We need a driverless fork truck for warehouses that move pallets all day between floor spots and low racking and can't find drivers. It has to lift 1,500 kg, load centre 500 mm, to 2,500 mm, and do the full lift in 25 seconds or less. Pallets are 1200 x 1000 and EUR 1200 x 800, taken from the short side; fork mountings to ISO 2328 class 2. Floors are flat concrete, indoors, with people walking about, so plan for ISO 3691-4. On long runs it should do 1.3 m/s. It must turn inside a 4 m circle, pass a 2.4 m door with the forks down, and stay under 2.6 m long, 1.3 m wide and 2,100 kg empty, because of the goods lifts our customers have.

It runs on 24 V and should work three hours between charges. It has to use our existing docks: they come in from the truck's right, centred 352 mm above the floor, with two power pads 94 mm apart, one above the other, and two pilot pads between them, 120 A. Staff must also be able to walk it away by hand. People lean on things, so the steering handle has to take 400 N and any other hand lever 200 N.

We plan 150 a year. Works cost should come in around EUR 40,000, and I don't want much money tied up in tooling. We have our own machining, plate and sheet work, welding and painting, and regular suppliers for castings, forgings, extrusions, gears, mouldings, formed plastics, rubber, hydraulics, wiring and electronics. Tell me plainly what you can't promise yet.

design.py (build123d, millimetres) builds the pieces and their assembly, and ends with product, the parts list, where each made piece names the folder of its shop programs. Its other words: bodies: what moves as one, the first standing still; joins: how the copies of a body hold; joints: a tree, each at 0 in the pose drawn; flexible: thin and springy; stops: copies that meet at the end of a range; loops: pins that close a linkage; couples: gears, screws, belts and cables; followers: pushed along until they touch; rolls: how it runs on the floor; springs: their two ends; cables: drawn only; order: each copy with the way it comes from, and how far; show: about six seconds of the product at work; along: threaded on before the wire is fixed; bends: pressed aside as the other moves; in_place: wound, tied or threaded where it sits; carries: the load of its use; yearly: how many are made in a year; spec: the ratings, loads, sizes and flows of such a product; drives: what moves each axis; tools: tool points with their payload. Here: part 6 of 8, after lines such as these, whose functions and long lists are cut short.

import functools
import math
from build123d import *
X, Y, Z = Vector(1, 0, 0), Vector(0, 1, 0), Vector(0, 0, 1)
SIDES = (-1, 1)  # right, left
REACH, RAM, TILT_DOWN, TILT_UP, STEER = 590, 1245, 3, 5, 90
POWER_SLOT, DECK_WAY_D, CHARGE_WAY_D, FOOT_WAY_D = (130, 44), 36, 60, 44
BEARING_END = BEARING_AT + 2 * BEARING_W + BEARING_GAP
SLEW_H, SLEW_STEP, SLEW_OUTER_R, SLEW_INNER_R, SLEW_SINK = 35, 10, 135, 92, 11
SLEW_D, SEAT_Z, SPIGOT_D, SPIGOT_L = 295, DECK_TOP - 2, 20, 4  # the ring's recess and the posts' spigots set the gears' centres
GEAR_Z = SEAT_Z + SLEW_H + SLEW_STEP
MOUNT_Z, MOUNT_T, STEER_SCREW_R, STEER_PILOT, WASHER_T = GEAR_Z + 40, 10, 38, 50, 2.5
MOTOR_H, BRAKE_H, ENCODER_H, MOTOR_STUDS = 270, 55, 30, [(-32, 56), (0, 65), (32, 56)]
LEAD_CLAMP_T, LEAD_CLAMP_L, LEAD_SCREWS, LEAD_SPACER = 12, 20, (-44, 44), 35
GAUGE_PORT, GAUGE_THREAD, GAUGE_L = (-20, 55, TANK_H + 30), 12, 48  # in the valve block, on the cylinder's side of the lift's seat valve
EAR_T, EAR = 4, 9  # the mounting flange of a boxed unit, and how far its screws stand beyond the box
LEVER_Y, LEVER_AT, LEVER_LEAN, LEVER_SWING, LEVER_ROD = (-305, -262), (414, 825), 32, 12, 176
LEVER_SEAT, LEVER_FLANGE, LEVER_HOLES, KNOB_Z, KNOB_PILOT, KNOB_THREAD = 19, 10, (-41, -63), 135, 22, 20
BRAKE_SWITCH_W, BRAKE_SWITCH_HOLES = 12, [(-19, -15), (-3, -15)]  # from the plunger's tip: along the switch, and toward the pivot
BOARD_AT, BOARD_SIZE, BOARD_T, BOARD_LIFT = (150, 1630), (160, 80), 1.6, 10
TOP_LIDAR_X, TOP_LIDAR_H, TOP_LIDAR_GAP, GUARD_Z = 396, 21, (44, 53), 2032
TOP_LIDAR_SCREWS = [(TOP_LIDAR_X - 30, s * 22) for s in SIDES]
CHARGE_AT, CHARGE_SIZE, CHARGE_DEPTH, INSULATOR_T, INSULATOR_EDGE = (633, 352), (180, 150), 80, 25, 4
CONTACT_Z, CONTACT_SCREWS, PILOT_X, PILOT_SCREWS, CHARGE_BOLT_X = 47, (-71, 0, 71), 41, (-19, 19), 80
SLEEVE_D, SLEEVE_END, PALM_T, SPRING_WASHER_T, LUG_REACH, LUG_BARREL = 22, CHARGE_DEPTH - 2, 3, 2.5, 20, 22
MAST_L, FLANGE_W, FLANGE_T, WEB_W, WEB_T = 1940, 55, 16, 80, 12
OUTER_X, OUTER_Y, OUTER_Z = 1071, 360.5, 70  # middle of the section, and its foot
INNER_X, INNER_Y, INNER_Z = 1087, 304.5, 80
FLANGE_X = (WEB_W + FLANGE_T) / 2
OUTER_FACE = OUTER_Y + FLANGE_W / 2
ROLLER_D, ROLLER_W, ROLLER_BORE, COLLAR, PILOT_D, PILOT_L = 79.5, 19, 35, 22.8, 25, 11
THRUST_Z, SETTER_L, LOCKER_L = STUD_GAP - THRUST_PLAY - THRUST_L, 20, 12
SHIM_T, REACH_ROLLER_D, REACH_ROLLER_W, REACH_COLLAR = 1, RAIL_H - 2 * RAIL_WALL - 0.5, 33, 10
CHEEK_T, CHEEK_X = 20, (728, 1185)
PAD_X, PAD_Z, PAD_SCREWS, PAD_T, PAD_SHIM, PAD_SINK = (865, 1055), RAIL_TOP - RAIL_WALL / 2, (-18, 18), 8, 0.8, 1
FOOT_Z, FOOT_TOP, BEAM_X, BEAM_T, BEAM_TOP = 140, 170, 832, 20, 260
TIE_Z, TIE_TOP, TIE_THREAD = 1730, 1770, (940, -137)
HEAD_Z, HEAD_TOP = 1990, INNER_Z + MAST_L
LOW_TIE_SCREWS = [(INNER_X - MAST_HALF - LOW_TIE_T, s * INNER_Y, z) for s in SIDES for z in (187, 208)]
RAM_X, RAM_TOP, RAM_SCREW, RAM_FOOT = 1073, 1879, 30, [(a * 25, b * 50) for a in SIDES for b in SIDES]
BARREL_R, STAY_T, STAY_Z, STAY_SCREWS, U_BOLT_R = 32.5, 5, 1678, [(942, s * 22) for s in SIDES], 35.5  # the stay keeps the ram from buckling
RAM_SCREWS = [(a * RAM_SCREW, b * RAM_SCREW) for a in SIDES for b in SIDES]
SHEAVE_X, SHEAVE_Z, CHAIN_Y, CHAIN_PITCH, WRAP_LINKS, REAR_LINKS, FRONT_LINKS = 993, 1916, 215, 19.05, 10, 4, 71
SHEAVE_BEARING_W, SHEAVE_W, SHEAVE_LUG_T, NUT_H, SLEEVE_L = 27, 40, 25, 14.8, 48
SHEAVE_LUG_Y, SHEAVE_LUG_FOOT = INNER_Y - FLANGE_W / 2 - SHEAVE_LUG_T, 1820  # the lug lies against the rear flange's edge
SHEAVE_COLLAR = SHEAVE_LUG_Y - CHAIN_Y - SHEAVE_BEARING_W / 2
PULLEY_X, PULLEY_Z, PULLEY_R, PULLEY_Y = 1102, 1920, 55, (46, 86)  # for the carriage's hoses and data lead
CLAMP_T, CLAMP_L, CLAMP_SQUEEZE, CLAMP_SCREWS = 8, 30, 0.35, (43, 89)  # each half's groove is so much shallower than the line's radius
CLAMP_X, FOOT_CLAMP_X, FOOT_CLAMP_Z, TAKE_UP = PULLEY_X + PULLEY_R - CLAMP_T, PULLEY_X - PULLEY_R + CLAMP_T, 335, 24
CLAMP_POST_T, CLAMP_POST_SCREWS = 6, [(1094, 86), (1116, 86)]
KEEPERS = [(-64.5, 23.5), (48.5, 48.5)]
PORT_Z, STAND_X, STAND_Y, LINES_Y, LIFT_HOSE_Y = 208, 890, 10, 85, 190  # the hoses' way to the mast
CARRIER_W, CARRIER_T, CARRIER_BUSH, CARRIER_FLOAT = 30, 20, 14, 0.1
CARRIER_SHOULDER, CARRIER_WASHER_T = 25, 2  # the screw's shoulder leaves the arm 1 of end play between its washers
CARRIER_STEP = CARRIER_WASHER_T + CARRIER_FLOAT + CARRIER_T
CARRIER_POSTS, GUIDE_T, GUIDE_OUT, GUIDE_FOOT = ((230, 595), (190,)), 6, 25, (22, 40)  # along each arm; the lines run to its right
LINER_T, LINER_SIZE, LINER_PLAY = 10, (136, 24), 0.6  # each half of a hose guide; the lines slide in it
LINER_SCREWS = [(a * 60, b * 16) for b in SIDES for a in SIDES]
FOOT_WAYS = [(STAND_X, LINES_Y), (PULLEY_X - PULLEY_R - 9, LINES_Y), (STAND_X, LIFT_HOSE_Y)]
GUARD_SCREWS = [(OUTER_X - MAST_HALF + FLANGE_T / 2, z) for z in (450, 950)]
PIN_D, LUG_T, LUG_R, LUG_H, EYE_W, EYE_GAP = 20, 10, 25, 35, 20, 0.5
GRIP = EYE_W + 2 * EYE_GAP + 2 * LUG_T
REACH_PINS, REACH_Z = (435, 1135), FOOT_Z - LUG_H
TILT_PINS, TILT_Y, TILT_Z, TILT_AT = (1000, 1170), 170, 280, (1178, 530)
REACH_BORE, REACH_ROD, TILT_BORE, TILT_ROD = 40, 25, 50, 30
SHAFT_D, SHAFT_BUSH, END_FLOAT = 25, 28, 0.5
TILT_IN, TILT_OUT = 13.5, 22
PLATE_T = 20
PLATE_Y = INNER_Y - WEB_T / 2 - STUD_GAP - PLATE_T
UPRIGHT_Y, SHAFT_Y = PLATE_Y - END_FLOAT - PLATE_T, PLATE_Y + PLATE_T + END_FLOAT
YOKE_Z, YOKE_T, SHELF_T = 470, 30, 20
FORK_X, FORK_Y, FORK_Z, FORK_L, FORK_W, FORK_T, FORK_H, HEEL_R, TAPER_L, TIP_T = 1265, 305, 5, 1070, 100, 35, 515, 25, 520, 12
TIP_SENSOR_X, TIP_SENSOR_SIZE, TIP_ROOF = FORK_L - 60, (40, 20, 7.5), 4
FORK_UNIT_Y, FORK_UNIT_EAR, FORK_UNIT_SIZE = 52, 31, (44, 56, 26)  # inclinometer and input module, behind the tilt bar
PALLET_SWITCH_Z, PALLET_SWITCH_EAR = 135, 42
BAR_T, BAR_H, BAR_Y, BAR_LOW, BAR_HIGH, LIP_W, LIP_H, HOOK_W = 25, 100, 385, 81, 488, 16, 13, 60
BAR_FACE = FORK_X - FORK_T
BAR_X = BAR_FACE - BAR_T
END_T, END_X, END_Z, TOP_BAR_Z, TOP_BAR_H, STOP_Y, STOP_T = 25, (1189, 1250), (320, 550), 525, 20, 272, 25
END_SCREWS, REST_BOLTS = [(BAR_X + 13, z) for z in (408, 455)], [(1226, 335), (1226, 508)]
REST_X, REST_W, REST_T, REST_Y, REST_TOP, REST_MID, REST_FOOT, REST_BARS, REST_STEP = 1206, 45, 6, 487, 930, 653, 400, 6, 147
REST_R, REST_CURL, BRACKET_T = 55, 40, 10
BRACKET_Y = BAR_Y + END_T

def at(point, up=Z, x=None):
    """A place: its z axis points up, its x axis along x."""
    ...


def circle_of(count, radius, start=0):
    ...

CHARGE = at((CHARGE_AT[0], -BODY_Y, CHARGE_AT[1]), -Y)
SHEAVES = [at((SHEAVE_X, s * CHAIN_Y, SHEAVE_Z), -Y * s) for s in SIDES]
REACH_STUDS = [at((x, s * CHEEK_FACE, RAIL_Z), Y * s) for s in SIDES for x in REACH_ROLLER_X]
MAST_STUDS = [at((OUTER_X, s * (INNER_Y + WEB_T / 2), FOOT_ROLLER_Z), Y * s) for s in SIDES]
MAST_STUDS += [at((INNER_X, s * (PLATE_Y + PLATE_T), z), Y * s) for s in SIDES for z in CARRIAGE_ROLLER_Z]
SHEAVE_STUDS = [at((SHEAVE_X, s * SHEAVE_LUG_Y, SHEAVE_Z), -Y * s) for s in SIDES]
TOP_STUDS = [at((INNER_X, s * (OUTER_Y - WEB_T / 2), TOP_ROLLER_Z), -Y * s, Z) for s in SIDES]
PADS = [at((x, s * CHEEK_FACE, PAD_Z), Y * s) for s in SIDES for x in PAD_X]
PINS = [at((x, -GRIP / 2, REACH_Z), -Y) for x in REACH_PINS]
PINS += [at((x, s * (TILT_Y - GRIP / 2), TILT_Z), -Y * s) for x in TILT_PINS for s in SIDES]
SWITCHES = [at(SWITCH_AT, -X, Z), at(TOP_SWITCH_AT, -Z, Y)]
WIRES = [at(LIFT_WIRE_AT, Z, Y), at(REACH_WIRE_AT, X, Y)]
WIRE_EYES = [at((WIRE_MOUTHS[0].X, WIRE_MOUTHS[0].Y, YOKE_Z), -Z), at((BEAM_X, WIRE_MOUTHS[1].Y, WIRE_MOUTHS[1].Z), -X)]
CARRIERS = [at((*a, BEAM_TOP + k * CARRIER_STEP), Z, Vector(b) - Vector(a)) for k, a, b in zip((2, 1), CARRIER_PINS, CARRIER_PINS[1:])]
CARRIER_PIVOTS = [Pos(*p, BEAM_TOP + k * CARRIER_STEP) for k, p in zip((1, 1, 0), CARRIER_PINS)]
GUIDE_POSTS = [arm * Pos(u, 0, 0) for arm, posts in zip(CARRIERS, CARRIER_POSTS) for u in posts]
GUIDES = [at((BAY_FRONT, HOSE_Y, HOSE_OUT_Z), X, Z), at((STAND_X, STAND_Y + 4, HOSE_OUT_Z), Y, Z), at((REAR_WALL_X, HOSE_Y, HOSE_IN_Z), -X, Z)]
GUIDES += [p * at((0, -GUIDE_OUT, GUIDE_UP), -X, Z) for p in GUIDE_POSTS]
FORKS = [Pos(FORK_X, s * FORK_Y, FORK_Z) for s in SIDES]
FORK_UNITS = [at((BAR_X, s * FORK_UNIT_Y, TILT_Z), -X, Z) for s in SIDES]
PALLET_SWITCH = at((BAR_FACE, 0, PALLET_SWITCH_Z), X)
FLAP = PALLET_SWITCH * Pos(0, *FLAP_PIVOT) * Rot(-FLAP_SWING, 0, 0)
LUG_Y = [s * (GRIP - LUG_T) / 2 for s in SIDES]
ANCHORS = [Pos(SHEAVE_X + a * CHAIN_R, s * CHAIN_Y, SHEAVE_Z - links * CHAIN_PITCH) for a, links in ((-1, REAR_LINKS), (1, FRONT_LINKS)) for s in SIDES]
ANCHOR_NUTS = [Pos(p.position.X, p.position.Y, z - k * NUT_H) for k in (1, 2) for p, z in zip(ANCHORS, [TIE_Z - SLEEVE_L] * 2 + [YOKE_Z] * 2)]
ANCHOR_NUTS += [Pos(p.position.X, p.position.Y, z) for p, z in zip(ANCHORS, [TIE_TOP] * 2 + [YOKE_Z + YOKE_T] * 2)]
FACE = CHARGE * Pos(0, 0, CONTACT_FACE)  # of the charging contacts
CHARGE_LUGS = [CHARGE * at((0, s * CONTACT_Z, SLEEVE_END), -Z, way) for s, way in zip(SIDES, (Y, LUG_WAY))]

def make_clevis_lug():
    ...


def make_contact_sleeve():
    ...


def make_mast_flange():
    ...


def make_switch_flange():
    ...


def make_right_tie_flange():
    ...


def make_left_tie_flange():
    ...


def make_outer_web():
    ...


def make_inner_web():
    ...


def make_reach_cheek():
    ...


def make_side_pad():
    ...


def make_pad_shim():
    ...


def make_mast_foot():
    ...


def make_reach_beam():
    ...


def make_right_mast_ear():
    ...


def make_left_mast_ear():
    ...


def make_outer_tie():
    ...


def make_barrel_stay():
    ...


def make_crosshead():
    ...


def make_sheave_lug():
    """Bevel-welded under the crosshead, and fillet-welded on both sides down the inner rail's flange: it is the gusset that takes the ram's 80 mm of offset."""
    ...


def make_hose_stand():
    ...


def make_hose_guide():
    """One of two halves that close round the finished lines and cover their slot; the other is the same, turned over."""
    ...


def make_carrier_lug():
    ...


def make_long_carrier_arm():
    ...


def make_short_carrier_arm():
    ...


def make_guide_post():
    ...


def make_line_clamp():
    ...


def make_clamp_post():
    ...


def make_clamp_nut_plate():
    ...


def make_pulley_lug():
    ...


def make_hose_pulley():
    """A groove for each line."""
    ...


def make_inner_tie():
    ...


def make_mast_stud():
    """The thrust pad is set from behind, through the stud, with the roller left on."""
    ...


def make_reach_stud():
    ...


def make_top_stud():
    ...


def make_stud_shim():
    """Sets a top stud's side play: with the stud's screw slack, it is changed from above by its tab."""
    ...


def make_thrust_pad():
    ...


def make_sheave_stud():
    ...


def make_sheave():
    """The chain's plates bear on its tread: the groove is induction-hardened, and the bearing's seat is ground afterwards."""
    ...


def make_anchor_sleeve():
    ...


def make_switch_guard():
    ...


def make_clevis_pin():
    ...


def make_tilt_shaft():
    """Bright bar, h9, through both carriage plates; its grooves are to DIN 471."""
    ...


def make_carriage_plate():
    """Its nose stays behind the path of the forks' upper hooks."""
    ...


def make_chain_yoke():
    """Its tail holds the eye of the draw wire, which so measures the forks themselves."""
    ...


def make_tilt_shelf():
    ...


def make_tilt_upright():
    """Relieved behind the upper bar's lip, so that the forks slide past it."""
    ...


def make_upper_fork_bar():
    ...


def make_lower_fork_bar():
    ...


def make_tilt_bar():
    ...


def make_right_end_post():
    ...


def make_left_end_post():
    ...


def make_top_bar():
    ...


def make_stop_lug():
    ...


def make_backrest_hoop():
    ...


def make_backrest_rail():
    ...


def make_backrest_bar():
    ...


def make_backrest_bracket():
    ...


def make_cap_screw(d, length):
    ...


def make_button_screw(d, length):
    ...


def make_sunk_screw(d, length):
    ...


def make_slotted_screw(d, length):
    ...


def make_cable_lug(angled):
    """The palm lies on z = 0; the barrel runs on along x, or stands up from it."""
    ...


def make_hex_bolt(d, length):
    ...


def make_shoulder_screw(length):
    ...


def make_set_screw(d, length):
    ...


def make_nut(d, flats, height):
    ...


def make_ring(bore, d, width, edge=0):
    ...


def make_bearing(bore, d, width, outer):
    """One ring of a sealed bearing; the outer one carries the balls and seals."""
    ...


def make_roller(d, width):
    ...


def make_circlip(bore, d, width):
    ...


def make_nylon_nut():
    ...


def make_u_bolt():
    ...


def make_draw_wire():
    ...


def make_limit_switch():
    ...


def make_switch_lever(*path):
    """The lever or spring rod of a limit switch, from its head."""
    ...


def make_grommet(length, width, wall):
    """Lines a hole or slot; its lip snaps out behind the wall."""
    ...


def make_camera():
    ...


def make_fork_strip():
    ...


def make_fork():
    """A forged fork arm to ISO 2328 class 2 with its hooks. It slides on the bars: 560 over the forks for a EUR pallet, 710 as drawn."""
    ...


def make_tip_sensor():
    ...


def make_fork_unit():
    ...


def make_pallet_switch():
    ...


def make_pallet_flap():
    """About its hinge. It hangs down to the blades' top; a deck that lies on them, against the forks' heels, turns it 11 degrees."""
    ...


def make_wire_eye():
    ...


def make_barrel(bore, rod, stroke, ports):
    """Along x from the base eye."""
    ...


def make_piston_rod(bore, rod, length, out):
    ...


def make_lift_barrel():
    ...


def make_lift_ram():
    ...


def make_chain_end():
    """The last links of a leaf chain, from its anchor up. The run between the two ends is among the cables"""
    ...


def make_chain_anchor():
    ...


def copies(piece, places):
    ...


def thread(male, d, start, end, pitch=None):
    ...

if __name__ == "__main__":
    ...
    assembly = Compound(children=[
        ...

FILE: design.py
        *copies(make_slotted_screw(8, 25), [FACE * Pos(x, s * CONTACT_Z, 0) * Rot(0, 0, 45) for s in SIDES for x in CONTACT_SCREWS[::2]]),  # Contact screw
        *copies(make_sunk_screw(10, 45), [FACE * Pos(0, s * CONTACT_Z, 0) for s in SIDES]),  # Contact terminal screw
        *copies(make_contact_sleeve(), [CHARGE * Pos(0, s * CONTACT_Z, SLEEVE_END) for s in SIDES]),  # Contact sleeve
        CHARGE_LUGS[0] * make_cable_lug(False),  # Straight cable lug-1
        CHARGE_LUGS[1] * make_cable_lug(True),  # Angled cable lug-1
        *copies(make_ring(10.5, 23, SPRING_WASHER_T), [p * Pos(0, 0, PALM_T) for p in CHARGE_LUGS]),  # Contact spring washer
        *copies(make_nut(10, 16, 8.4), [p * Pos(0, 0, PALM_T + SPRING_WASHER_T) for p in CHARGE_LUGS]),  # Contact terminal nut
        *copies(make_sunk_screw(4, 20), [FACE * Pos(s * (PILOT_X + PILOT_SCREWS[1]), 0, 0) for s in SIDES]),  # Pilot screw
        *copies(make_sunk_screw(6, 35), [FACE * Pos(s * (PILOT_X + PILOT_SCREWS[0]), 0, 0) for s in SIDES]),  # Pilot terminal screw
        *copies(make_nut(6, 10, 3), [CHARGE * at((s * (PILOT_X + PILOT_SCREWS[0]), 0, CHARGE_DEPTH - 3 * k), -Z) for k in (0, 1) for s in SIDES]),  # Pilot terminal nut
        # Reach base and masts
        *copies(make_outer_web(), [Pos(OUTER_X, s * OUTER_Y, OUTER_Z) for s in SIDES]),  # Outer web
        *copies(make_inner_web(), [Pos(INNER_X, s * INNER_Y, INNER_Z) for s in SIDES]),  # Inner web
        *copies(make_mast_flange(), [at((OUTER_X + a * FLANGE_X, s * OUTER_Y, OUTER_Z), Z, -X * a) for a, s in ((1, -1), (1, 1), (-1, 1))] + [at((INNER_X + FLANGE_X, s * INNER_Y, INNER_Z), Z, -X) for s in SIDES]),  # Mast flange
        Pos(OUTER_X - FLANGE_X, -OUTER_Y, OUTER_Z) * make_switch_flange(),  # Switch flange-1
        Pos(INNER_X - FLANGE_X, -INNER_Y, INNER_Z) * make_right_tie_flange(),  # Right tie flange-1
        Pos(INNER_X - FLANGE_X, INNER_Y, INNER_Z) * make_left_tie_flange(),  # Left tie flange-1
        *copies(make_reach_cheek(), [Pos(0, s * (OUTER_FACE + CHEEK_T / 2), 0) for s in SIDES]),  # Reach cheek
        Pos(0, 0, FOOT_Z) * make_mast_foot(),  # Mast foot-1
        Pos(BEAM_X, 0, 0) * make_reach_beam(),  # Reach beam-1
        Location() * make_right_mast_ear(),  # Right mast ear-1
        Location() * make_left_mast_ear(),  # Left mast ear-1
        Pos(0, 0, TIE_Z) * make_outer_tie(),  # Outer tie-1
        Pos(0, 0, HEAD_Z) * make_crosshead(),  # Crosshead-1
        *copies(make_sheave_lug(), [Pos(SHEAVE_X, s * (SHEAVE_LUG_Y + SHEAVE_LUG_T / 2), SHEAVE_Z) for s in SIDES]),  # Sheave lug
        Pos(STAND_X, STAND_Y, 0) * make_hose_stand(),  # Hose stand-1
        *copies(make_hose_guide(), [p * Pos(0, 0, LINER_T / 2) * Rot(a, 0, 0) for p in GUIDES for a in (0, 180)]),  # Hose guide
        *copies(make_button_screw(4, 16), [p * Pos(x, y, LINER_T) for p in GUIDES for x, y in LINER_SCREWS]),  # Hose guide screw
        CARRIER_PIVOTS[0] * make_carrier_lug(),  # Carrier lug-1
        CARRIERS[0] * make_long_carrier_arm(),  # Long carrier arm-1
        CARRIERS[1] * make_short_carrier_arm(),  # Short carrier arm-1
        *copies(make_ring(12.05, CARRIER_BUSH + 0.04, CARRIER_T), [p * Pos(0, 0, CARRIER_STEP - CARRIER_T) for p in CARRIER_PIVOTS]),  # Carrier bush
        *copies(make_ring(13, 20, CARRIER_WASHER_T), [p * Pos(0, 0, z) for p in CARRIER_PIVOTS for z in (0, CARRIER_SHOULDER - CARRIER_WASHER_T)]),  # Carrier washer
        *copies(make_shoulder_screw(CARRIER_SHOULDER), CARRIER_PIVOTS),  # Carrier screw
        *copies(make_guide_post(), GUIDE_POSTS),  # Guide post
        *copies(make_cap_screw(6, 20), [p * Pos(x, 0, GUIDE_T) for p in GUIDE_POSTS for x in GUIDE_FOOT]),  # Guide post screw
        *copies(make_grommet(FOOT_WAY_D, FOOT_WAY_D, FOOT_TOP - FOOT_Z), [at((x, y, FOOT_Z), -Z) for x, y in FOOT_WAYS]),  # Foot grommet
        Pos(PULLEY_X, PULLEY_Y[1], PULLEY_Z) * make_pulley_lug(),  # Pulley lug-1
        at((PULLEY_X, PULLEY_Y[0] + 0.15, PULLEY_Z), Y) * make_hose_pulley(),  # Hose pulley-1
        at((PULLEY_X, PULLEY_Y[1], PULLEY_Z), -Y) * make_shoulder_screw(PULLEY_Y[1] - PULLEY_Y[0]),  # Pulley screw-1
        *copies(make_shoulder_screw(PULLEY_Y[1] - PULLEY_Y[0]), [at((PULLEY_X + x, PULLEY_Y[1], PULLEY_Z + z), -Y) for x, z in KEEPERS]),  # Line keeper
        Pos(LOW_TIE_SCREWS[0][0], 0, 0) * make_inner_tie(),  # Inner tie-1
        *copies(make_cap_screw(10, 35), [at(p, -X) for p in LOW_TIE_SCREWS]),  # Inner tie screw
        *copies(make_pad_shim(), PADS),  # Pad shim
        *copies(make_side_pad(), [p * Pos(0, 0, PAD_SHIM) for p in PADS]),  # Side pad
        *copies(make_sunk_screw(6, 16), [p * Pos(u, 0, PAD_SHIM + PAD_T - PAD_SINK) for p in PADS for u in PAD_SCREWS]),  # Side pad screw
        *copies(make_reach_stud(), REACH_STUDS),  # Reach stud
        *copies(make_mast_stud(), MAST_STUDS),  # Mast stud
        *copies(make_sheave_stud(), SHEAVE_STUDS),  # Sheave stud
        *copies(make_top_stud(), [p * Pos(0, 0, SHIM_T) for p in TOP_STUDS]),  # Top stud
        *copies(make_roller(REACH_ROLLER_D, REACH_ROLLER_W), [p * Pos(0, 0, REACH_COLLAR) for p in REACH_STUDS]),  # Reach roller
        *copies(make_stud_shim(), TOP_STUDS),  # Stud shim
        *copies(make_thrust_pad(), [p * Pos(0, 0, THRUST_Z) for p in MAST_STUDS + TOP_STUDS]),  # Thrust pad
        *copies(make_set_screw(12, SETTER_L), [p * at((0, 0, THRUST_Z - SETTER_L), -Z) for p in MAST_STUDS]),  # Pad setting screw
        *copies(make_set_screw(12, LOCKER_L), [p * at((0, 0, THRUST_Z - SETTER_L - LOCKER_L), -Z) for p in MAST_STUDS]),  # Pad locking screw
        *copies(make_roller(ROLLER_D, ROLLER_W), [p * Pos(0, 0, COLLAR) for p in MAST_STUDS + TOP_STUDS]),  # Mast roller
        *copies(make_cap_screw(20, 40), [p * at((0, 0, -WEB_T), -Z) for p in TOP_STUDS]),  # Top stud screw
        *copies(make_sheave(), SHEAVES),  # Sheave
        *copies(make_bearing(35, 72, SHEAVE_BEARING_W, True), [p * Pos(0, 0, -SHEAVE_BEARING_W / 2) for p in SHEAVES]),  # Sheave bearing outer ring

        *copies(make_bearing(35, 72, SHEAVE_BEARING_W, False), [p * Pos(0, 0, -SHEAVE_BEARING_W / 2) for p in SHEAVES]),  # Sheave bearing inner ring
        *copies(make_circlip(66, 75, 2.5), [p * Pos(0, 0, SHEAVE_BEARING_W / 2 + 0.05) for p in SHEAVES]),  # Sheave circlip
        *copies(make_circlip(33, 43, 1.5), [p * Pos(0, 0, SHEAVE_COLLAR + SHEAVE_BEARING_W + 0.15) for p in SHEAVE_STUDS]),  # Stud circlip
        Pos(RAM_X, 0, FOOT_TOP) * make_lift_barrel(),  # Lift barrel-1
        Pos(RAM_X, 0, FOOT_TOP) * make_lift_ram(),  # Lift ram-1
        *copies(make_cap_screw(10, 30), [Pos(RAM_X + x, y, FOOT_TOP + 15) for x, y in RAM_FOOT]),  # Barrel screw
        *copies(make_cap_screw(8, 30), [at((RAM_X + x, y, HEAD_Z - 12), -Z) for x, y in RAM_SCREWS]),  # Ram screw
        Location() * make_barrel_stay(),  # Barrel stay-1
        *copies(make_cap_screw(8, 16), [at((x, y, TIE_Z - STAY_T), -Z) for x, y in STAY_SCREWS]),  # Stay screw
        Pos(RAM_X, 0, STAY_Z) * make_u_bolt(),  # U-bolt-1
        *copies(make_nylon_nut(), [at((RAM_X - BARREL_R - STAY_T, s * U_BOLT_R, STAY_Z), -X) for s in SIDES]),  # U-bolt nut
        *copies(make_chain_end(), ANCHORS),  # Chain end
        *copies(make_chain_anchor(), ANCHORS),  # Chain anchor
        *copies(make_anchor_sleeve(), [Pos(p.position.X, p.position.Y, TIE_Z - SLEEVE_L) for p in ANCHORS[:2]]),  # Anchor sleeve
        *copies(make_nut(16, 24, NUT_H), ANCHOR_NUTS),  # Anchor nut
        Pos(0, -OUTER_FACE, 0) * make_switch_guard(),  # Switch guard-1
        *copies(make_button_screw(5, 12), [at((x, -OUTER_FACE - 3, z), -Y) for x, z in GUARD_SCREWS]),  # Guard screw
        *copies(make_limit_switch(), SWITCHES),  # Limit switch
        SWITCHES[0] * make_switch_lever((32, 25.5, 37), (32, 25.5, -2)),  # Mast switch lever-1
        SWITCHES[1] * make_switch_lever((-59, 60, 37)),  # Height switch lever-1
        *copies(make_cap_screw(4, 25), [p * Pos(s * 12, 0, 18) for p in SWITCHES for s in SIDES]),  # Limit switch screw
        *copies(make_draw_wire(), WIRES),  # Draw-wire encoder
        *copies(make_cap_screw(5, 12), [p * Pos(s * 45, 0, EAR_T) for p in WIRES for s in SIDES]),  # Encoder screw
        *copies(make_wire_eye(), WIRE_EYES),  # Wire eye
        Pos(REACH_PINS[0], 0, REACH_Z) * make_barrel(REACH_BORE, REACH_ROD, REACH, (0, 1, 0)),  # Reach barrel-1
        Pos(REACH_PINS[0], 0, REACH_Z) * make_piston_rod(REACH_BORE, REACH_ROD, REACH_PINS[1] - REACH_PINS[0], 0),  # Reach rod-1
        *copies(make_clevis_lug(), [at((REACH_PINS[1], y, REACH_Z), -Z) for y in LUG_Y] + [at((x, s * TILT_Y + y, TILT_Z), up, Y.cross(up)) for x, up in zip(TILT_PINS, (Z, -X)) for s in SIDES for y in LUG_Y]),  # Clevis lug
        *copies(make_clevis_pin(), PINS),  # Clevis pin
        *copies(make_circlip(19, 27, 1.2), [p * Pos(0, 0, -GRIP - END_FLOAT - 1.25) for p in PINS]),  # Pin circlip
        # Carriage and forks
        *copies(make_carriage_plate(), [Pos(0, s * (PLATE_Y + PLATE_T / 2), 0) for s in SIDES]),  # Carriage plate
        Pos(0, 0, YOKE_Z) * make_chain_yoke(),  # Chain yoke-1
        *copies(make_line_clamp(), [at((PULLEY_X + a * PULLEY_R, 0, z), X * s, Y) for a, z in ((1, YOKE_Z + YOKE_T / 2), (-1, FOOT_CLAMP_Z)) for s in (1, -1)]),  # Line clamp
        *copies(make_button_screw(6, 30), [at((CLAMP_X + 2 * CLAMP_T, y, YOKE_Z + YOKE_T / 2), X) for y in CLAMP_SCREWS] + [at((FOOT_CLAMP_X - 2 * CLAMP_T, y, FOOT_CLAMP_Z), -X) for y in CLAMP_SCREWS]),  # Line clamp screw
        Location() * make_clamp_post(),  # Clamp post-1
        *copies(make_cap_screw(8, 20), [Pos(x, y, FOOT_TOP + CLAMP_POST_T) for x, y in CLAMP_POST_SCREWS]),  # Clamp post screw
        Pos(FOOT_CLAMP_X + CLAMP_POST_T, 0, FOOT_CLAMP_Z) * make_clamp_nut_plate(),  # Clamp nut plate-1
        Pos(0, 0, TILT_Z - LUG_H) * make_tilt_shelf(),  # Tilt shelf-1
        *copies(make_barrel(TILT_BORE, TILT_ROD, TILT_IN + TILT_OUT, (0, 0, 1)), [Pos(TILT_PINS[0], s * TILT_Y, TILT_Z) for s in SIDES]),  # Tilt barrel
        *copies(make_piston_rod(TILT_BORE, TILT_ROD, TILT_PINS[1] - TILT_PINS[0], TILT_IN), [Pos(TILT_PINS[0], s * TILT_Y, TILT_Z) for s in SIDES]),  # Tilt rod
        *copies(make_tilt_upright(), [Pos(0, s * (UPRIGHT_Y + PLATE_T / 2), 0) for s in SIDES]),  # Tilt upright
        *copies(make_ring(SHAFT_D + 0.05, SHAFT_BUSH + 0.04, PLATE_T), [at((TILT_AT[0], s * UPRIGHT_Y, TILT_AT[1]), Y * s) for s in SIDES]),  # Tilt bush
        at((TILT_AT[0], 0, TILT_AT[1]), Y) * make_tilt_shaft(),  # Tilt shaft-1
        *copies(make_circlip(23.9, 32, 1.2), [at((TILT_AT[0], s * (SHAFT_Y + 0.05), TILT_AT[1]), Y * s) for s in SIDES]),  # Shaft circlip
        Pos(BAR_X, 0, BAR_HIGH) * make_upper_fork_bar(),  # Upper fork bar-1
        Pos(BAR_X, 0, BAR_LOW) * Rot(180, 0, 0) * make_lower_fork_bar(),  # Lower fork bar-1
        Pos(BAR_X, 0, TILT_Z) * make_tilt_bar(),  # Tilt bar-1
        at((BAR_FACE, 0, TILT_Z), X) * make_camera(),  # Pallet camera-1
        *copies(make_cap_screw(5, 16), [at((BAR_FACE + EAR_T, s * 54, TILT_Z), X) for s in SIDES]),  # Camera screw
        FORK_UNITS[0] * make_fork_unit(),  # Inclinometer-1
        FORK_UNITS[1] * make_fork_unit(),  # Fork input module-1
        *copies(make_cap_screw(5, 12), [p * Pos(s * FORK_UNIT_EAR, 0, EAR_T) for p in FORK_UNITS for s in SIDES]),  # Fork unit screw
        PALLET_SWITCH * make_pallet_switch(),  # Pallet switch-1
        FLAP * make_pallet_flap(),  # Pallet flap-1
        *copies(make_cap_screw(5, 12), [PALLET_SWITCH * Pos(s * PALLET_SWITCH_EAR, 0, EAR_T) for s in SIDES]),  # Pallet switch screw
        *copies(make_fork(), FORKS),  # Fork
        *copies(make_fork_strip(), FORKS),  # Fork strip
        *copies(make_tip_sensor(), [p * Pos(TIP_SENSOR_X, 0, FORK_T - TIP_ROOF) for p in FORKS]),  # Tip sensor
        *copies(make_set_screw(10, 16), [at((BAR_FACE - 9, s * FORK_Y, BAR_LOW - 16), -Z) for s in SIDES]),  # Fork lock screw
        Pos(0, -BAR_Y - END_T / 2, 0) * make_right_end_post(),  # Right end post-1
        Pos(0, BAR_Y + END_T / 2, 0) * make_left_end_post(),  # Left end post-1
        Pos(0, 0, TOP_BAR_Z) * make_top_bar(),  # Top bar-1
        *copies(make_stop_lug(), [Pos(BAR_X + 14, s * STOP_Y, TOP_BAR_Z + TOP_BAR_H) for s in SIDES]),  # Stop lug
        *copies(make_sunk_screw(12, 45), [at((x, s * BRACKET_Y, z), Y * s) for s in SIDES for x, z in END_SCREWS]),  # End post screw
        Pos(REST_X, 0, 0) * make_backrest_hoop(),  # Backrest hoop-1
        Pos(REST_X, 0, REST_MID) * make_backrest_rail(),  # Backrest rail-1
        *copies(make_backrest_bar(), [Pos(REST_X, (k - (REST_BARS - 1) / 2) * REST_STEP, REST_MID) for k in range(REST_BARS)]),  # Backrest bar
        *copies(make_backrest_bracket(), [Pos(0, s * (BRACKET_Y + BRACKET_T / 2), 0) for s in SIDES]),  # Backrest bracket
        *copies(make_ring(13, 24, WASHER_T), [at((x, s * (BRACKET_Y + BRACKET_T), z), Y * s) for s in SIDES for x, z in REST_BOLTS]),  # Backrest washer
        *copies(make_hex_bolt(12, 35), [at((x, s * (BRACKET_Y + BRACKET_T + WASHER_T), z), Y * s) for s in SIDES for x, z in REST_BOLTS]),  # Backrest bolt
    ])

THRUST_PARTS = ("Thrust pad", "Pad setting screw", "Pad locking screw")

product = {
    "name": "Autonomous reach stacker, 1500 kg",
    "yearly": 150,
    "pieces": {
        "Right side plate": {"folder": "right_side_plate", "material": "mild steel S235", "finish": "#474b98 paint"},
        "Left side plate": {"folder": "left_side_plate", "material": "mild steel S235", "finish": "#474b98 paint"},
        "Skirt plate": {"folder": "skirt_plate", "material": "mild steel S235", "finish": "#474b98 paint"},
        "Rear bulkhead": {"folder": "rear_bulkhead", "material": "mild steel S235", "finish": "#757575 paint"},
        "Front bulkhead": {"folder": "front_bulkhead", "material": "mild steel S235", "finish": "#757575 paint"},
        "Drive deck": {"folder": "drive_deck", "material": "mild steel S235", "finish": "#757575 paint"},
        "Reach lug": {"folder": "reach_lug", "material": "structural steel S355", "finish": "#757575 paint"},
        "Lid ledge": {"folder": "lid_ledge", "material": "mild steel S235", "finish": "#474b98 paint"},
        "Hood bracket": {"folder": "hood_bracket", "material": "mild steel S235", "finish": "#757575 paint"},
        "Hood nut": {"bought": "CLINCH M5"},
        "Hood bracket screw": {"bought": "ISO4762 M6x16"},
        "Reach rail": {"folder": "reach_rail", "material": "structural steel S355", "finish": "#757575 paint"},
        "Rail end plate": {"folder": "rail_end_plate", "material": "structural steel S355", "finish": "#757575 paint"},
        "Rail end screw": {"bought": "ISO4762 M8x20"},
        "Leg floor": {"folder": "leg_floor", "material": "mild steel S235", "finish": "#757575 paint"},
        "Axle plate": {"folder": "axle_plate", "material": "structural steel S355", "finish": "#757575 paint"},
        "Stub axle": {"folder": "stub_axle", "material": "structural steel S355", "finish": "steel", "threads": [thread(True, 30, (0, 0, BEARING_END + 15.2), (0, 0, BEARING_END + 2), 1.5)]},
        "Leg end": {"folder": "leg_end", "material": "mild steel S235", "finish": "#757575 paint"},
        "Leg strip": {"folder": "leg_strip", "material": "mild steel S235", "finish": "#757575 paint"},
        "Right leg cover": {"folder": "right_leg_cover", "material": "mild steel S235", "finish": "#757575 paint"},
        "Left leg cover": {"folder": "left_leg_cover", "material": "mild steel S235", "finish": "#757575 paint"},
        "Right leg nose": {"folder": "right_leg_nose", "material": "mild steel S235", "finish": "#757575 paint"},
        "Left leg nose": {"folder": "left_leg_nose", "material": "mild steel S235", "finish": "#757575 paint"},
        "Counterweight": {"folder": "counterweight", "material": "mild steel S235", "finish": "#4a4a4a paint"},
        "Counterweight bolt": {"bought": "ISO4017 M16x55"},
        "Trim screw": {"bought": "ISO10642 M10x30"},
        "Bumper plate": {"folder": "bumper_plate", "material": "mild steel S235", "finish": "#6a6a6a paint"},
        "Edge rail": {"folder": "edge_rail", "material": "mild steel S235", "finish": "#6a6a6a paint"},
        "Touch strip": {"bought": "safety contact edge 15 x 28, two-channel, self-adhesive", "material": "rubber EPDM", "finish": "#555555 plastic", "grams": 900},
        "Bumper screw": {"bought": "ISO7380 M8x16"},
        "Skirt screw": {"bought": "ISO7380 M6x20"},
        "Deck grommet": {"bought": "rubber edge grommet for a 36 mm hole, 25 mm wall", "material": "rubber NBR", "finish": "black rubber", "grams": 7},
        "Power grommet": {"bought": "rubber edge grommet for a 130 x 44 slot, 25 mm wall", "material": "rubber NBR", "finish": "black rubber", "grams": 18},
        "Charge grommet": {"bought": "rubber edge grommet for a 60 mm hole, 12 mm wall", "material": "rubber NBR", "finish": "black rubber", "grams": 7},
        "Skirt plug": {"bought": "rubber blanking plug for a 25 mm hole, 12 mm wall", "material": "rubber NBR", "finish": "black rubber", "grams": 8},
        "Wheel hub": {"folder": "wheel_hub", "material": "structural steel S355", "finish": "#ffaa00 paint"},
        "Tyre": {"bought": "polyurethane tyre band 210 x 75 for bonding, 1800 kg", "material": "polyurethane", "finish": "#ffaa00 plastic", "grams": 1500},
        "Wheel bearing outer ring": {"bought": "ball bearing 6208-2RS, 40 x 80 x 18", "material": "bearing steel", "finish": "steel", "grams": 260},
        "Wheel bearing inner ring": {"bought": "ball bearing 6208-2RS, 40 x 80 x 18", "material": "bearing steel", "finish": "steel", "grams": 110},
        "Bearing spacer": {"folder": "bearing_spacer", "material": "mild steel S235", "finish": "steel"},
        "Axle washer": {"folder": "axle_washer", "material": "structural steel S355", "finish": "steel"},
        "Axle nut": {"bought": "self-locking shaft nut M30 x 1.5", "material": "steel", "finish": "steel", "grams": 55, "threads": [thread(False, 30, (0, 0, 0), (0, 0, 9), 1.5)]},
        "Hub cap": {"folder": "hub_cap", "material": "mild steel S235", "finish": "#757575 paint"},
        "Hub cap screw": {"bought": "ISO7380 M6x12"},
        "Slewing outer ring": {"bought": "slewing ring, crossed rollers, sealed, 160 x 295 x 45, static 173 kN", "material": "bearing steel", "finish": "ground steel", "grams": 6500},
        "Slewing inner ring": {"bought": "slewing ring, crossed rollers, sealed, 160 x 295 x 45, static 173 kN", "material": "bearing steel", "finish": "ground steel", "grams": 5000},
        "Slewing screw": {"bought": "ISO4762 M10x45"},
        "Drive gearbox": {"bought": "upright drive unit: 24 V 2.2 kW AC motor, helical-bevel gearbox 25:1, 25 N m spring brake, two-channel encoder", "material": "cast iron", "finish": "#4a4a4a paint", "grams": 27000, "threads": [thread(False, 10, (x, y, SEAT_Z), (x, y, SEAT_Z - 21)) for x, y in circle_of(8, SLEW_INNER_R, 22.5)]},
        "Drive hub": {"bought": "upright drive unit: 24 V 2.2 kW AC motor, helical-bevel gearbox 25:1, 25 N m spring brake, two-channel encoder", "material": "steel", "finish": "steel", "grams": 2000, "threads": [thread(False, 12, (x, y, 0), (x, y, 13.9)) for x, y in circle_of(5, 40)]},
        "Traction motor": {"bought": "upright drive unit: 24 V 2.2 kW AC motor, helical-bevel gearbox 25:1, 25 N m spring brake, two-channel encoder", "material": "aluminium", "finish": "aluminium", "grams": 21000},
        "Traction brake": {"bought": "upright drive unit: 24 V 2.2 kW AC motor, helical-bevel gearbox 25:1, 25 N m spring brake, two-channel encoder", "material": "steel", "finish": "zinc steel", "grams": 3600,
            "threads": [thread(False, 5, (x, 0, BRAKE_H), (x, 0, BRAKE_H - 10)) for x in LEAD_SCREWS]},
        "Traction encoder": {"bought": "upright drive unit: 24 V 2.2 kW AC motor, helical-bevel gearbox 25:1, 25 N m spring brake, two-channel encoder", "material": "aluminium", "finish": "black plastic", "grams": 200},
        "Drive wheel": {"bought": "polyurethane drive wheel 230 x 75, five bolts on 80", "material": "polyurethane on steel", "finish": "#e07a20 plastic", "grams": 7500},
        "Wheel bolt": {"bought": "ISO4762 M12x25"},
        "Ring gear": {"folder": "ring_gear", "material": "steel C45", "finish": "steel"},
        "Ring gear screw": {"bought": "ISO4762 M10x90"},
        "Steering motor": {"bought": "steering gear motor 24 V 400 W with planetary reducer 50:1 and two-channel absolute encoder", "material": "aluminium", "finish": "black paint", "grams": 5200, "threads": [thread(False, 6, (x, y, 0), (x, y, 14)) for x, y in circle_of(4, STEER_SCREW_R, 45)]},
        "Steering shaft": {"bought": "steering gear motor 24 V 400 W with planetary reducer 50:1 and two-channel absolute encoder", "material": "steel", "finish": "steel", "grams": 300, "threads": [thread(False, 6, (0, 0, GEAR_Z + 0.3 - MOUNT_Z - MOUNT_T), (0, 0, GEAR_Z + 18.3 - MOUNT_Z - MOUNT_T))]},
        "Steering pinion": {"folder": "steering_pinion", "material": "alloy steel 42CrMo4", "finish": "steel"},
        "Pinion washer": {"bought": "large washer 6.4 x 24 x 1.6", "material": "steel", "finish": "zinc steel", "grams": 5},
        "Pinion screw": {"bought": "ISO4762 M6x16"},
        "Steering mount": {"folder": "steering_mount", "material": "structural steel S355", "finish": "zinc steel"},
        "Steering motor screw": {"bought": "ISO4762 M6x20"},
        "Mount post": {"folder": "mount_post", "material": "mild steel S235", "finish": "zinc steel"},
        "Mount washer": {"bought": "ISO7089 M12"},
        "Mount screw": {"bought": "ISO4762 M12x120"},
        "Castor housing": {"bought": "sprung stabiliser castor, 125 x 50 polyurethane, preload 40 kg, 500 kg on its stop", "material": "steel", "finish": "zinc steel", "grams": 3800},
        "Castor fork": {"bought": "sprung stabiliser castor, 125 x 50 polyurethane, preload 40 kg, 500 kg on its stop", "material": "steel", "finish": "zinc steel", "grams": 1900},
        "Castor wheel": {"bought": "sprung stabiliser castor, 125 x 50 polyurethane, preload 40 kg, 500 kg on its stop", "material": "polyurethane on iron", "finish": "#e07a20 plastic", "grams": 1700},
        "Castor screw": {"bought": "ISO4762 M10x30"},
        "Hydraulic unit": {"bought": "hydraulic power unit 24 V 3 kW, gear pump 3.2 cm3, 180 bar relief, proportional valves, 130 bar port reliefs, filter, 8 l tank", "material": "steel", "finish": "#303030 paint", "grams": 26500, "threads": [thread(False, 14, GAUGE_PORT, Vector(GAUGE_PORT) - Y * (GAUGE_THREAD + 3), 1.5)]},
        "Lift pressure sensor": {"bought": "pressure sensor 0 to 250 bar, 24 V, two channels 4 to 20 mA, M14 x 1.5 with its seal", "material": "stainless steel", "finish": "steel", "grams": 110, "threads": [thread(True, 14, (0, 0, 0), (0, 0, -GAUGE_THREAD), 1.5)]},
        "Pump screw": {"bought": "ISO4762 M8x25"},
        "Battery": {"bought": "LiFePO4 traction battery 24 V 210 Ah with 400 A fuse, management board, protection, thermistors, 320 A socket and lifting eyes", "material": "steel", "finish": "black paint", "grams": 80000},
        "Battery screw": {"bought": "ISO4762 M10x20"},
        "Battery plug": {"bought": "battery plug DIN 43589, 24 V 320 A, with pull handle and pilot contacts", "material": "PA6", "finish": "black plastic", "grams": 650},
        "Fan": {"bought": "fan 120 x 120 x 38, 24 V 12 W, 250 m3/h, with guard", "material": "PBT", "finish": "black plastic", "grams": 310},
        "Fan screw": {"bought": "ISO4762 M4x45"},
        "Controller plate": {"folder": "controller_plate", "material": "aluminium 5052-H32", "finish": "aluminium"},
        "Controller plate screw": {"bought": "ISO4762 M8x25"},
        "Traction controller": {"bought": "AC traction controller 24 V 250 A, CANopen, with precharge, safe torque off and brake output", "material": "PBT", "finish": "black plastic", "grams": 1700},
        "Pump controller": {"bought": "pump and valve controller 24 V 250 A, CANopen, with precharge and safe torque off", "material": "PBT", "finish": "black plastic", "grams": 1700},
        "Steering controller": {"bought": "steering controller 24 V 50 A, CANopen, with precharge and safe torque off", "material": "PBT", "finish": "black plastic", "grams": 600},
        "Main contactor": {"bought": "main contactor 24 V 300 A, breaks 1500 A, with mirror contact and coil suppressor", "material": "PBT", "finish": "black plastic", "grams": 700},
        "Charge contactor": {"bought": "charging contactor 24 V 150 A with a 160 A fuse", "material": "PBT", "finish": "black plastic", "grams": 500},
        "Main fuse": {"bought": "fuse holder with 250 A main fuse and 15 A control fuse", "material": "PBT", "finish": "black plastic", "grams": 150},
        "Steering fuse": {"bought": "fuse holder with 50 A fuse", "material": "PBT", "finish": "black plastic", "grams": 80},
        "Safety module": {"bought": "safe input and output module 24 V 3 W, CANopen Safety, with two encoder inputs", "material": "PBT", "finish": "yellow plastic", "grams": 250},
        "Controller screw": {"bought": "ISO4762 M5x10"},
        "Lead bracket": {"folder": "lead_bracket", "material": "mild steel S235", "finish": "zinc steel"},
        "Lead bracket screw": {"bought": "ISO4762 M5x12"},
        "Lead clamp spacer": {"bought": "steel spacer 5.3 x 10 x 35", "material": "steel", "finish": "zinc steel", "grams": 16},
        "Lead clamp": {"folder": "lead_clamp", "material": "aluminium 6061-T6", "finish": "aluminium"},
        "Lead clamp screw": {"bought": "ISO4762 M5x65"},
        "Hood": {"folder": "hood", "material": "ABS", "finish": "#474b98 plastic"},
        "Hood screw": {"bought": "ISO7380 M5x10"},
        "Rear panel": {"folder": "rear_panel", "material": "ABS", "finish": "#1a1a1a plastic"},
        "Rear shield": {"folder": "rear_shield", "material": "ABS", "finish": "#474b98 plastic"},
        "Hatch nut": {"bought": "bonding nut M4 on an 18 mm plate", "material": "stainless steel", "finish": "steel", "grams": 3, "threads": [thread(False, 4, (0, 0, 0), (0, 0, 4.4))]},
        "Hatch screw": {"bought": "ISO7380 M4x10", "finish": "blackened steel"},
        "Hood foot": {"folder": "hood_foot", "material": "ABS", "finish": "#1a1a1a plastic"},
        "Dash panel": {"bought": "instrument panel 24 V with battery gauge and key switch", "material": "ABS", "finish": "#555555 plastic", "grams": 180, "threads": [thread(False, 4, (s * 62, 25, 0), (s * 62, 25, 8)) for s in SIDES]},
        "Dash screw": {"bought": "ISO7380 M4x10"},
        "Battery lid": {"folder": "battery_lid", "material": "ABS", "finish": "#474b98 plastic"},
        "Lever sensor": {"bought": "control lever base, spring-centred, with Hall sensor 5 V", "material": "steel", "finish": "zinc steel", "grams": 550},
        "Lever hub": {"bought": "control lever base, spring-centred, with Hall sensor 5 V", "material": "steel", "finish": "zinc steel", "grams": 100, "threads": [thread(False, 8, (0, 0, LEVER_SEAT), (0, 0, 4.5))]},
        "Lever sensor screw": {"bought": "ISO4762 M8x20"},
        "Lever rod": {"folder": "lever_rod", "material": "alloy steel 42CrMo4", "finish": "blackened steel", "threads": [thread(True, 8, (0, 0, 6), (0, 0, LEVER_SEAT - 3)), thread(True, 8, (0, 0, LEVER_ROD), (0, 0, KNOB_Z + KNOB_PILOT + 3))]},
        "Lever knob": {"folder": "lever_knob", "material": "acetal (POM)", "finish": "#555555 plastic"},
        "Tiller plate": {"folder": "tiller_plate", "material": "mild steel S235", "finish": "zinc steel"},
        "Tiller plate screw": {"bought": "ISO4762 M10x45"},
        "Spindle bush": {"bought": "flanged plain bush 20 x 23 x 21, PTFE-lined", "material": "bronze", "finish": "bronze", "grams": 20},
        "Tiller spindle": {"folder": "tiller_spindle", "material": "alloy steel 42CrMo4", "finish": "zinc steel"},
        "Spindle circlip": {"bought": "external circlip DIN 471 20 x 1.2", "material": "spring steel", "finish": "blackened steel", "grams": 2},
        "Stop peg": {"bought": "hardened dowel pin ISO 8734, 10 m6 x 30", "material": "bearing steel", "finish": "ground steel", "grams": 18},
        "Tiller angle sensor": {"bought": "hollow-shaft angle sensor 5 V, two channels", "material": "PBT", "finish": "black plastic", "grams": 60},
        "Angle sensor rotor": {"bought": "hollow-shaft angle sensor 5 V, two channels", "material": "brass", "finish": "brass", "grams": 20},
        "Angle sensor screw": {"bought": "ISO4762 M4x10"},
        "Right tiller pod": {"folder": "right_tiller_pod", "material": "ABS", "finish": "#707070 plastic"},
        "Left tiller pod": {"folder": "left_tiller_pod", "material": "ABS", "finish": "#707070 plastic"},
        "Pod side": {"folder": "pod_side", "material": "ABS", "finish": "#707070 plastic"},
        "Pod spacer": {"folder": "pod_spacer", "material": "mild steel S235", "finish": "zinc steel"},
        "Pod screw": {"bought": "ISO7380 M5x12", "finish": "blackened steel"},
        "Swivel base": {"folder": "swivel_base", "material": "mild steel S235", "finish": "#757575 paint"},
        "Swivel rim": {"folder": "swivel_rim", "material": "mild steel S235", "finish": "#757575 paint"},
        "Swivel ear": {"folder": "swivel_ear", "material": "mild steel S235", "finish": "#757575 paint"},
        "Switch ear": {"folder": "switch_ear", "material": "mild steel S235", "finish": "#757575 paint"},
        "Brake switch": {"bought": "sealed safety switch 24 V 1 A with plunger, two contacts", "material": "PBT", "finish": "black plastic", "grams": 9, "threads": [thread(False, 4, (x, -BRAKE_SWITCH_W / 2, z), (x, BRAKE_SWITCH_W / 2, z)) for x, z in BRAKE_SWITCH_HOLES]},
        "Brake switch plunger": {"bought": "sealed safety switch 24 V 1 A with plunger, two contacts", "material": "stainless steel", "finish": "steel", "grams": 1},
        "Brake switch screw": {"bought": "ISO4762 M4x35"},
        "Strut lug": {"folder": "strut_lug", "material": "mild steel S235", "finish": "#757575 paint"},
        "Swivel screw": {"bought": "ISO4762 M6x25"},
        "Tiller pin": {"folder": "tiller_pin", "material": "stainless steel 304", "finish": "steel"},
        "Pivot cap": {"folder": "pivot_cap", "material": "acetal (POM)", "finish": "#707070 plastic"},
        "Pivot screw": {"bought": "ISO7380 M5x12", "finish": "blackened steel"},
        "Tiller arm": {"folder": "tiller_arm", "material": "mild steel S235", "finish": "#757575 paint"},
        "Tiller cam": {"folder": "tiller_cam", "material": "mild steel S235", "finish": "#757575 paint"},
        "Nut bar": {"folder": "nut_bar", "material": "mild steel S235", "finish": "zinc steel"},
        "Lower head shell": {"folder": "lower_head_shell", "material": "PA6-GF30", "finish": "#666666 plastic"},
        "Upper head shell": {"folder": "upper_head_shell", "material": "PA6-GF30", "finish": "#666666 plastic"},
        "Head screw": {"bought": "ISO4762 M6x16"},
        "Shell screw": {"bought": "TAPPING 4.2x16"},
        "Head key": {"bought": "sealed push key 24 V, for a 12 mm hole", "material": "PA6", "finish": "#777777 plastic", "grams": 12, "threads": [thread(True, 12, (0, 0, 0), (0, 0, -12), 1)]},
        "Key nut": {"bought": "panel nut M12 x 1", "material": "PA6", "finish": "black plastic", "grams": 0.3, "threads": [thread(False, 12, (0, 0, 0), (0, 0, 3), 1)]},
        "Throttle body": {"bought": "thumb throttle, spring-centred, with Hall sensor 5 V, for an 8 mm hole", "material": "PA6", "finish": "#777777 plastic", "grams": 12},
        "Throttle butterfly": {"bought": "thumb throttle, spring-centred, with Hall sensor 5 V, for an 8 mm hole", "material": "PA6", "finish": "#777777 plastic", "grams": 18},
        "Belly stem": {"bought": "belly reversing switch 24 V, spring return, with a hexagonal stem", "material": "PA6", "finish": "#5a5a5a plastic", "grams": 5},
        "Belly switch": {"bought": "belly reversing switch 24 V, spring return, with a hexagonal stem", "material": "PA6", "finish": "#5a5a5a plastic", "grams": 150},
        "Gas spring tube": {"bought": "gas spring with eyes 6/15, stroke 60, length 185, 150 N", "material": "mild steel S235", "finish": "black paint", "grams": 53},
        "Gas spring rod": {"bought": "gas spring with eyes 6/15, stroke 60, length 185, 150 N", "material": "steel C35", "finish": "chrome", "grams": 27},
        "Strut pin": {"bought": "ISO2338 6x24"},
        "Arm stop pin": {"bought": "hardened dowel pin ISO 8734, 10 m6 x 40", "material": "bearing steel", "finish": "ground steel", "grams": 24},
        "Post": {"folder": "post", "material": "mild steel S235", "finish": "#565656 paint"},
        "Crossbar": {"folder": "crossbar", "material": "mild steel S235", "finish": "#565656 paint"},
        "Cabinet rail": {"folder": "cabinet_rail", "material": "mild steel S235", "finish": "#565656 paint"},
        "Cabinet bracket": {"folder": "cabinet_bracket", "material": "mild steel S235", "finish": "#565656 paint"},
        "Sensor tray": {"folder": "sensor_tray", "material": "steel DC01", "finish": "#4a4a4a paint"},
        "Sensor apron": {"folder": "sensor_apron", "material": "steel DC01", "finish": "#4a4a4a paint"},
        "Sensor lid nut": {"bought": "CLINCH M4"},
        "Post grommet": {"bought": "rubber edge grommet for a 64 x 34 slot, 3 mm wall", "material": "rubber NBR", "finish": "black rubber", "grams": 2},
        "Cabinet grommet": {"bought": "rubber edge grommet for a 64 x 34 slot, 5 mm wall", "material": "rubber NBR", "finish": "black rubber", "grams": 4},
        "Sensor lid": {"folder": "sensor_lid", "material": "steel DC01", "finish": "#4a4a4a paint"},
        "Sensor lid screw": {"bought": "ISO10642 M4x10"},
        "Navigation lidar": {"bought": "3D navigation lidar 24 V 8 W, Ethernet", "material": "aluminium", "finish": "#4a4a4a paint", "grams": 300, "threads": [thread(False, 4, (x - TOP_LIDAR_X, y, 0), (x - TOP_LIDAR_X, y, 9)) for x, y in TOP_LIDAR_SCREWS]},
        "Navigation lidar screw": {"bought": "ISO4762 M4x10"},
        "Lamp guard": {"folder": "lamp_guard", "material": "steel DC01", "finish": "#565656 paint"},
        "Warning lamp": {"bought": "red line warning lamp 24 V 6 W on a stirrup, hollow M10 stud", "material": "aluminium", "finish": "#3c3c3c paint", "grams": 220, "threads": [thread(True, 10, (0, 0, 0), (0, 0, -12))]},
        "Warning lamp lens": {"bought": "red line warning lamp 24 V 6 W on a stirrup, hollow M10 stud", "material": "PC", "finish": "#d02020 plastic", "grams": 5},
        "Lamp nut": {"bought": "ISO4035 M10"},
        "Cabinet shell": {"folder": "cabinet_shell", "material": "steel DC01", "finish": "#4a4a4a paint"},
        "Right cabinet end": {"folder": "right_cabinet_end", "material": "steel DC01", "finish": "#565656 paint"},
        "Left cabinet end": {"folder": "left_cabinet_end", "material": "steel DC01", "finish": "#565656 paint"},
        "Louvre plate": {"folder": "louvre_plate", "material": "steel DC01", "finish": "#565656 paint"},
        "Louvre screw": {"bought": "ISO7380 M4x8", "finish": "blackened steel"},
        "Louvre nut": {"bought": "ISO4032 M4"},
        "Mounting plate": {"folder": "mounting_plate", "material": "steel DC01", "finish": "#4a4a4a paint"},
        "Unit nut": {"bought": "CLINCH M5"},
        "Door nut": {"bought": "CLINCH M5"},
        "Cabinet shim": {"folder": "cabinet_shim", "material": "mild steel S235", "finish": "#565656 paint"},
        "Cabinet screw": {"bought": "ISO4762 M5x12"},
        "Navigation computer": {"bought": "fanless navigation computer 24 V 45 W, CAN, Ethernet, audio and switched outputs", "material": "aluminium", "finish": "aluminium", "grams": 2200},
        "Safety controller": {"bought": "two-channel safety controller 24 V 8 W, PL d, with CANopen Safety and Ethernet", "material": "PBT", "finish": "yellow plastic", "grams": 600},
        "Network switch": {"bought": "Ethernet switch with Wi-Fi client 24 V 7 W, two antenna sockets", "material": "aluminium", "finish": "#4a4a4a paint", "grams": 400},
        "Converter": {"bought": "isolated DC/DC converter 24 V to 24 V 240 W", "material": "aluminium", "finish": "aluminium", "grams": 650},
        "Cabinet unit screw": {"bought": "ISO4762 M5x10"},
        "Standoff": {"bought": "hexagon standoff M3 x 10, male-female", "material": "brass", "finish": "brass", "grams": 2, "threads": [thread(True, 3, (0, 0, 0), (0, 0, -6)), thread(False, 3, (0, 0, BOARD_LIFT), (0, 0, BOARD_LIFT - 7))]},
        "Interface board": {"folder": "interface_board", "material": "FR4", "finish": "green"},
        "Board screw": {"bought": "ISO4762 M3x6"},
        "Cabinet door": {"folder": "cabinet_door", "material": "steel DC01", "finish": "#3e3e3e paint"},
        "Door lap": {"folder": "door_lap", "material": "steel DC01", "finish": "#565656 paint"},
        "Door cap": {"folder": "door_cap", "material": "steel DC01", "finish": "#4a4a4a paint"},
        "Hinge cap": {"folder": "hinge_cap", "material": "steel DC01", "finish": "#4a4a4a paint"},
